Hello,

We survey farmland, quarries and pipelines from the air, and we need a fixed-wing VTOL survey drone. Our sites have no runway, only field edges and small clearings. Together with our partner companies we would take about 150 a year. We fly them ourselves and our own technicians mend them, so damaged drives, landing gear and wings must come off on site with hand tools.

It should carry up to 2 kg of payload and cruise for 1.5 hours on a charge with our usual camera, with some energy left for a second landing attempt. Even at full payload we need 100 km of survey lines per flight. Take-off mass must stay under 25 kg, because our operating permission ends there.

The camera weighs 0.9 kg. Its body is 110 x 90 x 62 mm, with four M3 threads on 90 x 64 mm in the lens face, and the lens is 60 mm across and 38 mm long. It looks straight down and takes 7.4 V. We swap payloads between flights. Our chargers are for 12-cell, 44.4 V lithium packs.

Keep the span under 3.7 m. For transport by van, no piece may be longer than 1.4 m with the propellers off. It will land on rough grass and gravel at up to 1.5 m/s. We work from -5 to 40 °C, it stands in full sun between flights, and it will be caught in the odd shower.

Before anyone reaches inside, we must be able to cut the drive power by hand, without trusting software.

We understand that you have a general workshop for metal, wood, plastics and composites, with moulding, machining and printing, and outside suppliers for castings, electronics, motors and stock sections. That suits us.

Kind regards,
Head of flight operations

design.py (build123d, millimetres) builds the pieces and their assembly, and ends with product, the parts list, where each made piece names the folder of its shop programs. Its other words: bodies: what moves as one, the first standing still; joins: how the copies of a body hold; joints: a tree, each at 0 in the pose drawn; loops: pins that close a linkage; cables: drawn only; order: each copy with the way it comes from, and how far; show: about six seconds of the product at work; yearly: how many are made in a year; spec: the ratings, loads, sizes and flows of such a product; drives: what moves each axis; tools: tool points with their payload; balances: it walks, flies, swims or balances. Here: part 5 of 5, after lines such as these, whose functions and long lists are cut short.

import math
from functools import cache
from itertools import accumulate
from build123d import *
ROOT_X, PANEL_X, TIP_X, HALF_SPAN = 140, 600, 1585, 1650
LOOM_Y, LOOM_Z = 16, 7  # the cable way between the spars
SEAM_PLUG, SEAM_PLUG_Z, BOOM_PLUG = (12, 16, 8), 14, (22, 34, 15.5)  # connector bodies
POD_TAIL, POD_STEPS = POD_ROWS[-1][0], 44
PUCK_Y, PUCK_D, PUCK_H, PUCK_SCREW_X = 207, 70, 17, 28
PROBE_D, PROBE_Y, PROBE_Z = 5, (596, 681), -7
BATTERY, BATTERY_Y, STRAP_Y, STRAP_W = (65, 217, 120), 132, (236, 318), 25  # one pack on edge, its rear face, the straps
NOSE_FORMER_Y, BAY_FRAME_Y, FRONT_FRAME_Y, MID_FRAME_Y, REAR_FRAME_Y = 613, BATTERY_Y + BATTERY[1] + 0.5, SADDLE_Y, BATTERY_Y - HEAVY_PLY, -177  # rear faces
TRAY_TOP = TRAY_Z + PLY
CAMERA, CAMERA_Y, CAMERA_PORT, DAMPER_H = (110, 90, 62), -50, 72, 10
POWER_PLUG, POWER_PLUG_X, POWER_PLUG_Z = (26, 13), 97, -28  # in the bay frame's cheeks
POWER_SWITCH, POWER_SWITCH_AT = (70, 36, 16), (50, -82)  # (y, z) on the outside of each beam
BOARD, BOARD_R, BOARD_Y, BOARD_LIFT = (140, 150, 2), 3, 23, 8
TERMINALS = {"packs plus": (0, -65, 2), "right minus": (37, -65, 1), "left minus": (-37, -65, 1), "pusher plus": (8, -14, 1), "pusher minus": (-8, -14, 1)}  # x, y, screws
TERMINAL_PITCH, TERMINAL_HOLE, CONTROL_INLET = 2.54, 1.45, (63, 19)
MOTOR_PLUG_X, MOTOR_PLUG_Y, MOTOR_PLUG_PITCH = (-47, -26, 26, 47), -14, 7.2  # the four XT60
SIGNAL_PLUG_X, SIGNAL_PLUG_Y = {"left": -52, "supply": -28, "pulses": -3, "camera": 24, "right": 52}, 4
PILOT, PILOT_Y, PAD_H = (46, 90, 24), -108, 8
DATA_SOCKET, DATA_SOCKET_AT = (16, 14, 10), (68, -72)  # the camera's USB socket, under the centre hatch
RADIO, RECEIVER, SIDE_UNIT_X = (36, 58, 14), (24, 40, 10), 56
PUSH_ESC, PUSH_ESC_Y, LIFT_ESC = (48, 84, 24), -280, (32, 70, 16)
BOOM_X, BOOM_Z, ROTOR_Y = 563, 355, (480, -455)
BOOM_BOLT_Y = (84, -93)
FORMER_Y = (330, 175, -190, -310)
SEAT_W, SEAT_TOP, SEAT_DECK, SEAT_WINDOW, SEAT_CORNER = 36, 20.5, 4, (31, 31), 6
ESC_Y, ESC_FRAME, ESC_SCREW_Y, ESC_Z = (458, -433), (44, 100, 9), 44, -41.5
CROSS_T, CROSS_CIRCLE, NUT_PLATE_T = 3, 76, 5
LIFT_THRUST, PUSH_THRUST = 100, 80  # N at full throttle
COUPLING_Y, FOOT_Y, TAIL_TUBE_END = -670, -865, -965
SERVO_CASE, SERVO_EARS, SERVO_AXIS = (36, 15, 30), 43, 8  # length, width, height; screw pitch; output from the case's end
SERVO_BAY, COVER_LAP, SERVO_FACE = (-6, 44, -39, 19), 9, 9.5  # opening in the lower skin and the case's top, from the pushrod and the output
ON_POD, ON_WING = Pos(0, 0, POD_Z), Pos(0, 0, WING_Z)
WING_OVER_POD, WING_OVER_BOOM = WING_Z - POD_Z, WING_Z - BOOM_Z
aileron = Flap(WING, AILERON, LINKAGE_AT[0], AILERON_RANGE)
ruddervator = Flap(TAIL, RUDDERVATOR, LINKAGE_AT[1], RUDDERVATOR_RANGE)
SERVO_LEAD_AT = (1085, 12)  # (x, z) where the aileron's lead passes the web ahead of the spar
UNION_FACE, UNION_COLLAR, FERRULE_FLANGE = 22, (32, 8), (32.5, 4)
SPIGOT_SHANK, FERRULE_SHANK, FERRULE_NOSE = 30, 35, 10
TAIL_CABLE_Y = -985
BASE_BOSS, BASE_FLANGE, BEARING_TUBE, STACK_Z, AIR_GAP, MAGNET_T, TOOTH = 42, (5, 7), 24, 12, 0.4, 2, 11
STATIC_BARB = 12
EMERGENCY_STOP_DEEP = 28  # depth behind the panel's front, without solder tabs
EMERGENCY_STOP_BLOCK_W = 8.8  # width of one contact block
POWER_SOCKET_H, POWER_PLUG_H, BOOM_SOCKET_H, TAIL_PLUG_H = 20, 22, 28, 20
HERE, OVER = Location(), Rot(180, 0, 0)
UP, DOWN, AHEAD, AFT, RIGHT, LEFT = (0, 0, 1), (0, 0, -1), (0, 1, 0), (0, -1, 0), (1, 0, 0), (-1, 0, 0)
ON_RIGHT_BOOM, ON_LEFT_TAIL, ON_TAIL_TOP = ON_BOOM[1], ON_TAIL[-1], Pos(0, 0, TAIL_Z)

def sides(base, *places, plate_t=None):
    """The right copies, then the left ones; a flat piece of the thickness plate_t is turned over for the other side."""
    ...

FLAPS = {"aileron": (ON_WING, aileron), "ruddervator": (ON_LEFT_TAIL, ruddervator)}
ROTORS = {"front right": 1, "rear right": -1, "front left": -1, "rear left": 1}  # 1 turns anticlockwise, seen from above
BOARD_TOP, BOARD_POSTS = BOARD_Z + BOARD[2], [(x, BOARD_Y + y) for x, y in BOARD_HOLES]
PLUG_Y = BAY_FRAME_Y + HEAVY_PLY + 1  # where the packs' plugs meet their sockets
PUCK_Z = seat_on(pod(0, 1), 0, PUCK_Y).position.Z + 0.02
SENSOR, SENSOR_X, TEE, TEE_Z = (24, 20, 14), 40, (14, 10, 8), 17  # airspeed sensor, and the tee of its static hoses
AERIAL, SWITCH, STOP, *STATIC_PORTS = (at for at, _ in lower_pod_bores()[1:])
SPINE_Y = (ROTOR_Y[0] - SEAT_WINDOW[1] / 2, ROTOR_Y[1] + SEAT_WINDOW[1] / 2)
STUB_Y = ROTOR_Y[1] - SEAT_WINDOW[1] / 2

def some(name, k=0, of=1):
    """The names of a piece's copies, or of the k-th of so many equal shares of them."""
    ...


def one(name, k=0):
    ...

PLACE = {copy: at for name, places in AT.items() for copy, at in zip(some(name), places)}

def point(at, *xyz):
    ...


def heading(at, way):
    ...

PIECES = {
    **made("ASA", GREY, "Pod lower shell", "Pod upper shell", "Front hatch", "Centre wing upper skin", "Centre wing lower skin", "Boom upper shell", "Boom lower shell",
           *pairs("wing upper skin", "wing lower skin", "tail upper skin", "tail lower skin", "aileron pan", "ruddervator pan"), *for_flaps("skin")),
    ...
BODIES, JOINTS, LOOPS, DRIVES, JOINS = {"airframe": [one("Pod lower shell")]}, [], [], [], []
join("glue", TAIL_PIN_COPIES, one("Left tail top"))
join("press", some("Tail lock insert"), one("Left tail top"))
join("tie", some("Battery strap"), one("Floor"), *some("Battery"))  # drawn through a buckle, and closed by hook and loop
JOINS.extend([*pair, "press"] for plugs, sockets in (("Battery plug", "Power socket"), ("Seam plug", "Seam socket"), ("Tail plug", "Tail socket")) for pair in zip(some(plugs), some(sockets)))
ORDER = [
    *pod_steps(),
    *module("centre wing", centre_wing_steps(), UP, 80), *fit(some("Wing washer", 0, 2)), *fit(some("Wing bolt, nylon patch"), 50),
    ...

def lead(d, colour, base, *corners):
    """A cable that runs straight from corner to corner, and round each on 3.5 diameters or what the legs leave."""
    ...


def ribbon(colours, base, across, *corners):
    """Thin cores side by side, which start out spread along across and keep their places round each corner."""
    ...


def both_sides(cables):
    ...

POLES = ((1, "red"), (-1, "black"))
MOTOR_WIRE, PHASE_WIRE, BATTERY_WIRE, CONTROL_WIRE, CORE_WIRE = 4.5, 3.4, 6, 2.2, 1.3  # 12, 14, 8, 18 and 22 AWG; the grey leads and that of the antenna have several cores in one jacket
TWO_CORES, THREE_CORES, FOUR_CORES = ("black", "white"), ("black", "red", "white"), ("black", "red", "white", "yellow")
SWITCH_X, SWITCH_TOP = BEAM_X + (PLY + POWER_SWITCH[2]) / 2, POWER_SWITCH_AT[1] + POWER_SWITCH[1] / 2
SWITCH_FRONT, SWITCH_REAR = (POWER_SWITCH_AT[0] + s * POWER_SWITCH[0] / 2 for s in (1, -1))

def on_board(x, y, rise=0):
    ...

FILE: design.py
def pack_cables():
    """Those of the right pack. Plus and minus lie side by side all the way, and low in the pod, far from the compass."""
    pack_y, socket_y, plug_y, z, low = BATTERY_Y + BATTERY[1], PLUG_Y - POWER_SOCKET_H, PLUG_Y + POWER_PLUG_H, POWER_PLUG_Z, POWER_SWITCH_AT[1]
    (plus_x, minus_x), (minus, y, _), plus = (POWER_PLUG_X - 6, POWER_PLUG_X + 6), TERMINALS["right minus"], 2.5 * TERMINAL_PITCH
    return [*(lead(BATTERY_WIRE, colour, ON_POD, (142 - x, pack_y, z), (142 - x, turn, z), (x, turn, z), (x, plug_y, z)) for colour, x, turn in (("red", plus_x, 402), ("black", minus_x, 410))),
            lead(BATTERY_WIRE, "red", ON_POD, (plus_x, socket_y, z), (plus_x, 315, z), (94, 265, -58), (94, 122, -58), (SWITCH_X, 100, low), (SWITCH_X, SWITCH_FRONT, low)),
            lead(BATTERY_WIRE, "red", ON_POD, (SWITCH_X, SWITCH_REAR, low), (85, -26, low), (85, -49, -50), (85, -49, 14), (30, -49, 14), on_board(plus, y, 24), on_board(plus, y)),
            lead(BATTERY_WIRE, "black", ON_POD, (minus_x, socket_y, z), (minus_x, 315, z), (100.2, 265, -58), (100.2, 122, -58), (95, 100, low), (95, 0, low), (91.5, -22, -74), (85, -42, -44),
                 (85, -42, 14), on_board(minus, y, 24), on_board(minus, y)),
            lead(2.5, "grey", ON_POD, (SWITCH_X, 25, SWITCH_TOP), (SWITCH_X, 25, -45), (92, -5, -2), (92, -102, -2), (PILOT[0] / 2, -102, -2))]


def pod_cables():
    pilot_x, pilot_top, sensor_y, camera_y = PILOT[0] / 2, TRAY_TOP + PAD_H + PILOT[2], NOSE_FORMER_Y - SENSOR[2], CAMERA[1] / 2
    esc_front, esc_rear, esc_z, tee_y = PUSH_ESC_Y + PUSH_ESC[1] / 2, PUSH_ESC_Y - PUSH_ESC[1] / 2, -24.5, NOSE_FORMER_Y - TEE[2] / 2
    inside = lambda at, depth, x=0, y=0: tuple((at * Pos(x, y, -depth)).position)
    to_plug = lambda name, rise: (on_board(SIGNAL_PLUG_X[name], SIGNAL_PLUG_Y), on_board(SIGNAL_PLUG_X[name], SIGNAL_PLUG_Y, rise))
    cables = []
    for (s, colour), port, name in zip(POLES, STATIC_PORTS, ("pusher plus", "pusher minus")):
        (x, y, _), tap = TERMINALS[name], (CONTROL_INLET[0] + 2 * s, CONTROL_INLET[1])
        cables += [lead(MOTOR_WIRE, colour, ON_POD, on_board(x, y), on_board(x, y, 40), (3 * s, -30, 30), (3 * s, -160, 30), (7 * s, esc_front + 22, esc_z), (7 * s, esc_front, esc_z)),
                   lead(CONTROL_WIRE, "red", ON_POD, (s * SWITCH_X, 79, SWITCH_TOP), (s * 85, 79, 22), on_board(*tap, 32), on_board(*tap)),
                   lead(2.5, "grey", ON_POD, *(inside(STOP, EMERGENCY_STOP_DEEP + run, s * EMERGENCY_STOP_BLOCK_W / 2) for run in (0, 17 + 4 * s)),
                        *((-89 - s, along, 11 + 3 * s) for along in (480, 160)), (-92, 110, -33 + 4 * s), (-92, 66, -36 + 4 * s),
                        *([(SWITCH_X, 66, -40)] if s > 0 else [(-SWITCH_X, 66, -48)]), (s * SWITCH_X, 66, SWITCH_TOP)),
                   lead(3.5, "white", ON_POD, inside(port, STATIC_BARB), inside(port, STATIC_BARB + 14), (s * 92, 470, -40), (s * 62, 570, TEE_Z), (s * 56, tee_y, TEE_Z),
                        (SENSOR_X + s * TEE[0] / 2, tee_y, TEE_Z))]
    return [*cables,
            *(lead(4, "black", ON_POD, (x, esc_rear, esc_z), (x, POD_TAIL - CROSS_T - BASE_FLANGE[0], esc_z)) for x in (-5, 0, 5)),
            lead(2.5, "grey", ON_POD, (16, PILOT_Y - PILOT[1] / 2, 0), (16, -180, 0), (16, esc_front + 15, -15), (16, esc_front, -15)),
            *(lead(4, "grey", ON_POD, *to_plug(name, 33), (x, 22, 23), (x, -78, 23), (x, -78, pilot_top)) for name, x in (("supply", -16), ("pulses", 16))),
            # The camera's two leads are long enough to let the payload hatch down, and are unplugged at the camera
            lead(3.5, "grey", ON_POD, *to_plug("camera", 22), (40, 54, 12), (85, 54, 12), (85, 54, -30), (-40, 40, -45), (-40, 14, -55), (20, 14, -55), (20, CAMERA_Y + camera_y, -55)),
            lead(3.5, "grey", ON_POD, (DATA_SOCKET_AT[0] + DATA_SOCKET[0] / 2, DATA_SOCKET_AT[1], -15), (86, DATA_SOCKET_AT[1], -15), (86, DATA_SOCKET_AT[1], -45), (70, -130, -50),
                 (-40, -130, -50), (-40, -110, -55), (20, -110, -55), (20, CAMERA_Y - camera_y, -55)),
            lead(4, "black", ON_POD, (0, PUCK_Y, PUCK_Z), (0, PUCK_Y, 62), (0, 182, 56), (0, 182, 40), (92, 186, 40), (92, 186, 12), (92, -86, 12), (45, -86, 8), (pilot_x, -86, 8)),
            *ribbon(FOUR_CORES, ON_POD, UP, (SENSOR_X + 6, sensor_y, PROBE_Z), (SENSOR_X + 6, 570, PROBE_Z), (98, 420, 4), (98, -94, 4), (pilot_x, -94, 4)),
            lead(3.5, "white", ON_POD, (0, PROBE_Y[0], PROBE_Z), (0, 578, PROBE_Z), (SENSOR_X - 6, 578, PROBE_Z), (SENSOR_X - 6, sensor_y, PROBE_Z)),
            lead(3.5, "white", ON_POD, (SENSOR_X, tee_y, TEE_Z - TEE[1] / 2), (SENSOR_X, tee_y, PROBE_Z + SENSOR[1] / 2)),
            *ribbon(TWO_CORES, ON_POD, heading(SWITCH, AHEAD), inside(SWITCH, 18), inside(SWITCH, 32), (-116, 270, -50), (-112, 230, 0), (-96, 190, 6), (-96, -86, 6), (-pilot_x, -86, 6)),
            lead(2.5, "black", ON_POD, inside(AERIAL, 9), inside(AERIAL, 34), (-94, -186, -66), (-94, -160, -62), (-96, -124, -45), (-96, -124, -13), (-SIDE_UNIT_X - RADIO[0] / 2, -124, -13)),
            *ribbon(FOUR_CORES, ON_POD, AHEAD, (RADIO[0] / 2 - SIDE_UNIT_X, -118, -9), (-pilot_x, -118, -9)),
            *ribbon(THREE_CORES, ON_POD, AHEAD, (SIDE_UNIT_X - RECEIVER[0] / 2, -118, -14), (pilot_x, -118, -8))]


def right_side_cables():
    root_z, socket_x, seam = BOARD_TOP - WING_OVER_POD, BOOM_X - BOOM_PLUG[0] / 2, lambda x: (x, LOOM_Y, SEAM_PLUG_Z - 1.5)
    motor_y, signal_y, loom_x, cables = BOARD_Y + MOTOR_PLUG_Y, BOARD_Y + SIGNAL_PLUG_Y, SIGNAL_PLUG_X["right"], []
    for way, plug_x, esc_y, rotor_y, lug_y in zip((1, -1), MOTOR_PLUG_X[:1:-1], ESC_Y, ROTOR_Y, BOOM_BOLT_Y):
        start, end, y = LOOM_Y + way * BOOM_PLUG[1] / 2, esc_y - way * LIFT_ESC[1] / 2, LOOM_Y + 3 * way
        round_tube = lambda s, x, lag, under: [(s * x, start, 22), (s * x, start + way * (10 + lag), 22), (s * 19, start + way * (29 + lag), 13), (s * 22, start + way * (51 + lag), -2),
                                               (s * 19, start + way * (79 + lag), -17), (s * under, start + way * (122 + lag), -25.5)]
        for s, colour in POLES:
            x, z = plug_x + s * MOTOR_PLUG_PITCH / 2, LOOM_Z - 2.5 * s
            cables += [lead(MOTOR_WIRE, colour, ON_WING, (x, motor_y, root_z), (x, motor_y, root_z + 32), (x, y, z), (socket_x, y, z)),
                       lead(MOTOR_WIRE, colour, ON_RIGHT_BOOM, *round_tube(s, 7, 0, 7), (7 * s, end - way * 40, -25.5), (7 * s, end - way * 20, -28.5), (7 * s, end, -28.5))]
        cables += [lead(2.5, "grey", ON_RIGHT_BOOM, *round_tube(1, 1.5, 11, 11), (11, end - way * 40, -25.5), (11, end - way * 20, -28.5), (11, end, -28.5)),
                   # The phase wires lie in a loop, so that the controller can be let down to reach the motor's screws
                   *(lead(PHASE_WIRE, "black", ON_RIGHT_BOOM, (LIFT_ESC[0] / 2, rotor_y + way * (dy + 2), -27.5), (x, rotor_y + way * (dy + 2), -27.5), (x, rotor_y - way * 38, -27.5), (x, rotor_y - way * 38, -3),
                          (x, rotor_y + way * dy, -3), (24.5, rotor_y + way * dy, 14), (24.5, rotor_y + way * dy, SEAT_TOP + BASE_FLANGE[0])) for x, dy in ((23, -4), (26.5, 0), (30, 4)))]
    tail_socket_y = COUPLING_Y - UNION_FACE + FERRULE_NOSE + 0.5
    wing_servo, tail_servo = point(aileron.bay, 26, -6, SERVO_CASE[1] / 2), point(ruddervator.bay, SERVO_FACE, TAIL_CABLE_Y - ruddervator.bay.position.Y, 4.5)
    on_tail, tail_servo = sides(ON_LEFT_TAIL, HERE)[0], (-tail_servo[0], *tail_servo[1:])
    return [*cables,
            lead(6, "grey", ON_WING, (loom_x, signal_y, root_z), (loom_x, signal_y, root_z + 26), (loom_x + 8, LOOM_Y + 8.3, LOOM_Z), (socket_x, LOOM_Y + 8.3, LOOM_Z)),
            *ribbon(THREE_CORES, ON_WING, AHEAD, seam(BOOM_X + BOOM_PLUG[0] / 2), seam(PANEL_X - SEAM_PLUG[0])),
            *ribbon(THREE_CORES, ON_WING, AHEAD, seam(PANEL_X + SEAM_PLUG[0]), *((x, LOOM_Y, z) for x, z in ((630, 12.5), (650, 21), (690, 21), (690, 10), (650, 10), (650, -1), (680, -1), (700, 8), (1050, 9))),
                    (1190, LOOM_Y + 8, 9), (1190, LOOM_Y - 6, 9), (SERVO_LEAD_AT[0], LOOM_Y - 6, SERVO_LEAD_AT[1]), (SERVO_LEAD_AT[0], -8, SERVO_LEAD_AT[1]), (1095, -14, 18.5),
                    (1120, -32, 18), (*wing_servo[:2], 17), wing_servo),
            *ribbon(THREE_CORES, ON_RIGHT_BOOM, RIGHT, *round_tube(-1, 2, 11, 11), (-11, FORMER_Y[-1] - 6, -25.5), (-11, -335, -21.8), (-2, -370, -21.8),
                    (-2, SPINE_Y[1] - 6, -21.8), (0, STUB_Y + 8, -6), (0, -560, -6), (0, tail_socket_y + TAIL_PLUG_H, 0)),
            *ribbon(THREE_CORES, on_tail, UP, (0, tail_socket_y - TAIL_PLUG_H, 0), *((x, y, 0) for x, y in ((0, -740), (-9, -760), (-9, -830), (0, -830), (0, -770), (9, -770), (9, -850), (0, -880))),
                    (0, TAIL_CABLE_Y, 0), (-184, TAIL_CABLE_Y, 0), (-184, TAIL_CABLE_Y + 42, 0), (-204, TAIL_CABLE_Y + 42, 0), (-204, TAIL_CABLE_Y, 0), (-220, TAIL_CABLE_Y, 0), tail_servo)]


def turns(count):
    return {f"{name} rotor": 360 * count * hand for name, hand in ROTORS.items()}


def surfaces(roll, pitch, yaw):
    angles = {"right aileron": -roll, "left aileron": roll, "right ruddervator": pitch + yaw, "left ruddervator": pitch - yaw}
    return {f"{name} servo": round(FLAPS[name.split()[1]][1].servo_angle(angle), 1) for name, angle in angles.items()}


product = {
    "name": "Fixed-wing VTOL survey drone",
    "yearly": 150,
    "pieces": PIECES,
    "bodies": BODIES,
    "joins": JOINS,
    "joints": JOINTS,
    "loops": LOOPS,
    "drives": DRIVES,
    # The 2 kg are the whole payload, of which the camera that is drawn takes 0.9
    "tools": [{"on": one("Survey camera"), "at": point(PLACE[one("Survey camera")]), "payload_kg": 2}],
    "balances": True,
    # 44.4 V, 92 A in hover, 297 A at all five peaks: two 12S packs in parallel, charged alike. Each has its own 150 A plug, 8 AWG pair and 200 A switch with current sensor.
    #   The board's input blocks have a 180 A screw for each pack's lug, which carries 149 A at all peaks.
    #   Four XT60 on the board feed the 80 A lift controllers (through the boom plugs) and two screw terminals the 100 A pusher controller, on 12 AWG; three phase wires go on to each motor.
    # Control supply: tapped from each pack ahead of its switch, through a 5 A fuse and a diode on the board, so that either pack keeps the servos and the autopilot alive.
    # 7.4 V, 5 A, five times: a converter for each servo (wing loom, then seam plug, or boom plug and tail plug) and one for the camera.
    # 5.3 V, 3 A: a converter for the autopilot, which feeds GNSS, airspeed sensor, radio and receiver through their own leads.
    # Pulses: autopilot to the board and on through the wing looms; the pusher's lead comes straight from the autopilot. The motors are sensorless, and brake electrically.
    # The camera's lead carries its supply, the trigger and the exposure mark; its pictures are read at the data socket.
    # Stopping: the stop button latches, and each of its contacts opens one power switch without software; it is pressed before a hatch is opened.
    #   The arming switch and the receiver cut the pulses in the autopilot; pulling the two battery plugs, under the front hatch, cuts all power.
    # The ring lugs on the terminals are not drawn, nor is the twist of each pack's pair
    # Each servo lead and phase wire has an inline plug in its loop, and is drawn as one length
    "cables": [*pod_cables(), *both_sides([*pack_cables(), *right_side_cables()])],
    # The leads are laid into each wing, boom and tail panel before its skins are closed, and have no steps of their own
    "order": ORDER,
    "show": [{"move": turns(4), "seconds": 1.5, "steady": True},
             {"move": {**turns(8), "pusher": 1440}, "seconds": 1.5, "steady": True},
             {"move": {"pusher": 2520, **surfaces(20, 0, 18)}, "seconds": 1, "steady": True},
             {"move": {"pusher": 3600, **surfaces(-20, -24, 0)}, "seconds": 1, "steady": True},
             {"move": {"pusher": 4680, **surfaces(0, 0, 0)}, "seconds": 1, "steady": True}],
    # The take-off mass is an estimate; the power and the hours are those of the cruise.
    "spec": {"size": [2 * HALF_SPAN, None, None], "grams": 23000, "volts": 44.4, "watts": 805, "run_hours": 1.5,
             "loads": [*({"on": motor, "newtons": LIFT_THRUST, "way": list(UP)} for motor in some("Lift motor base")), {"on": one("Pusher motor base"), "newtons": PUSH_THRUST, "way": list(AHEAD)}]},
}
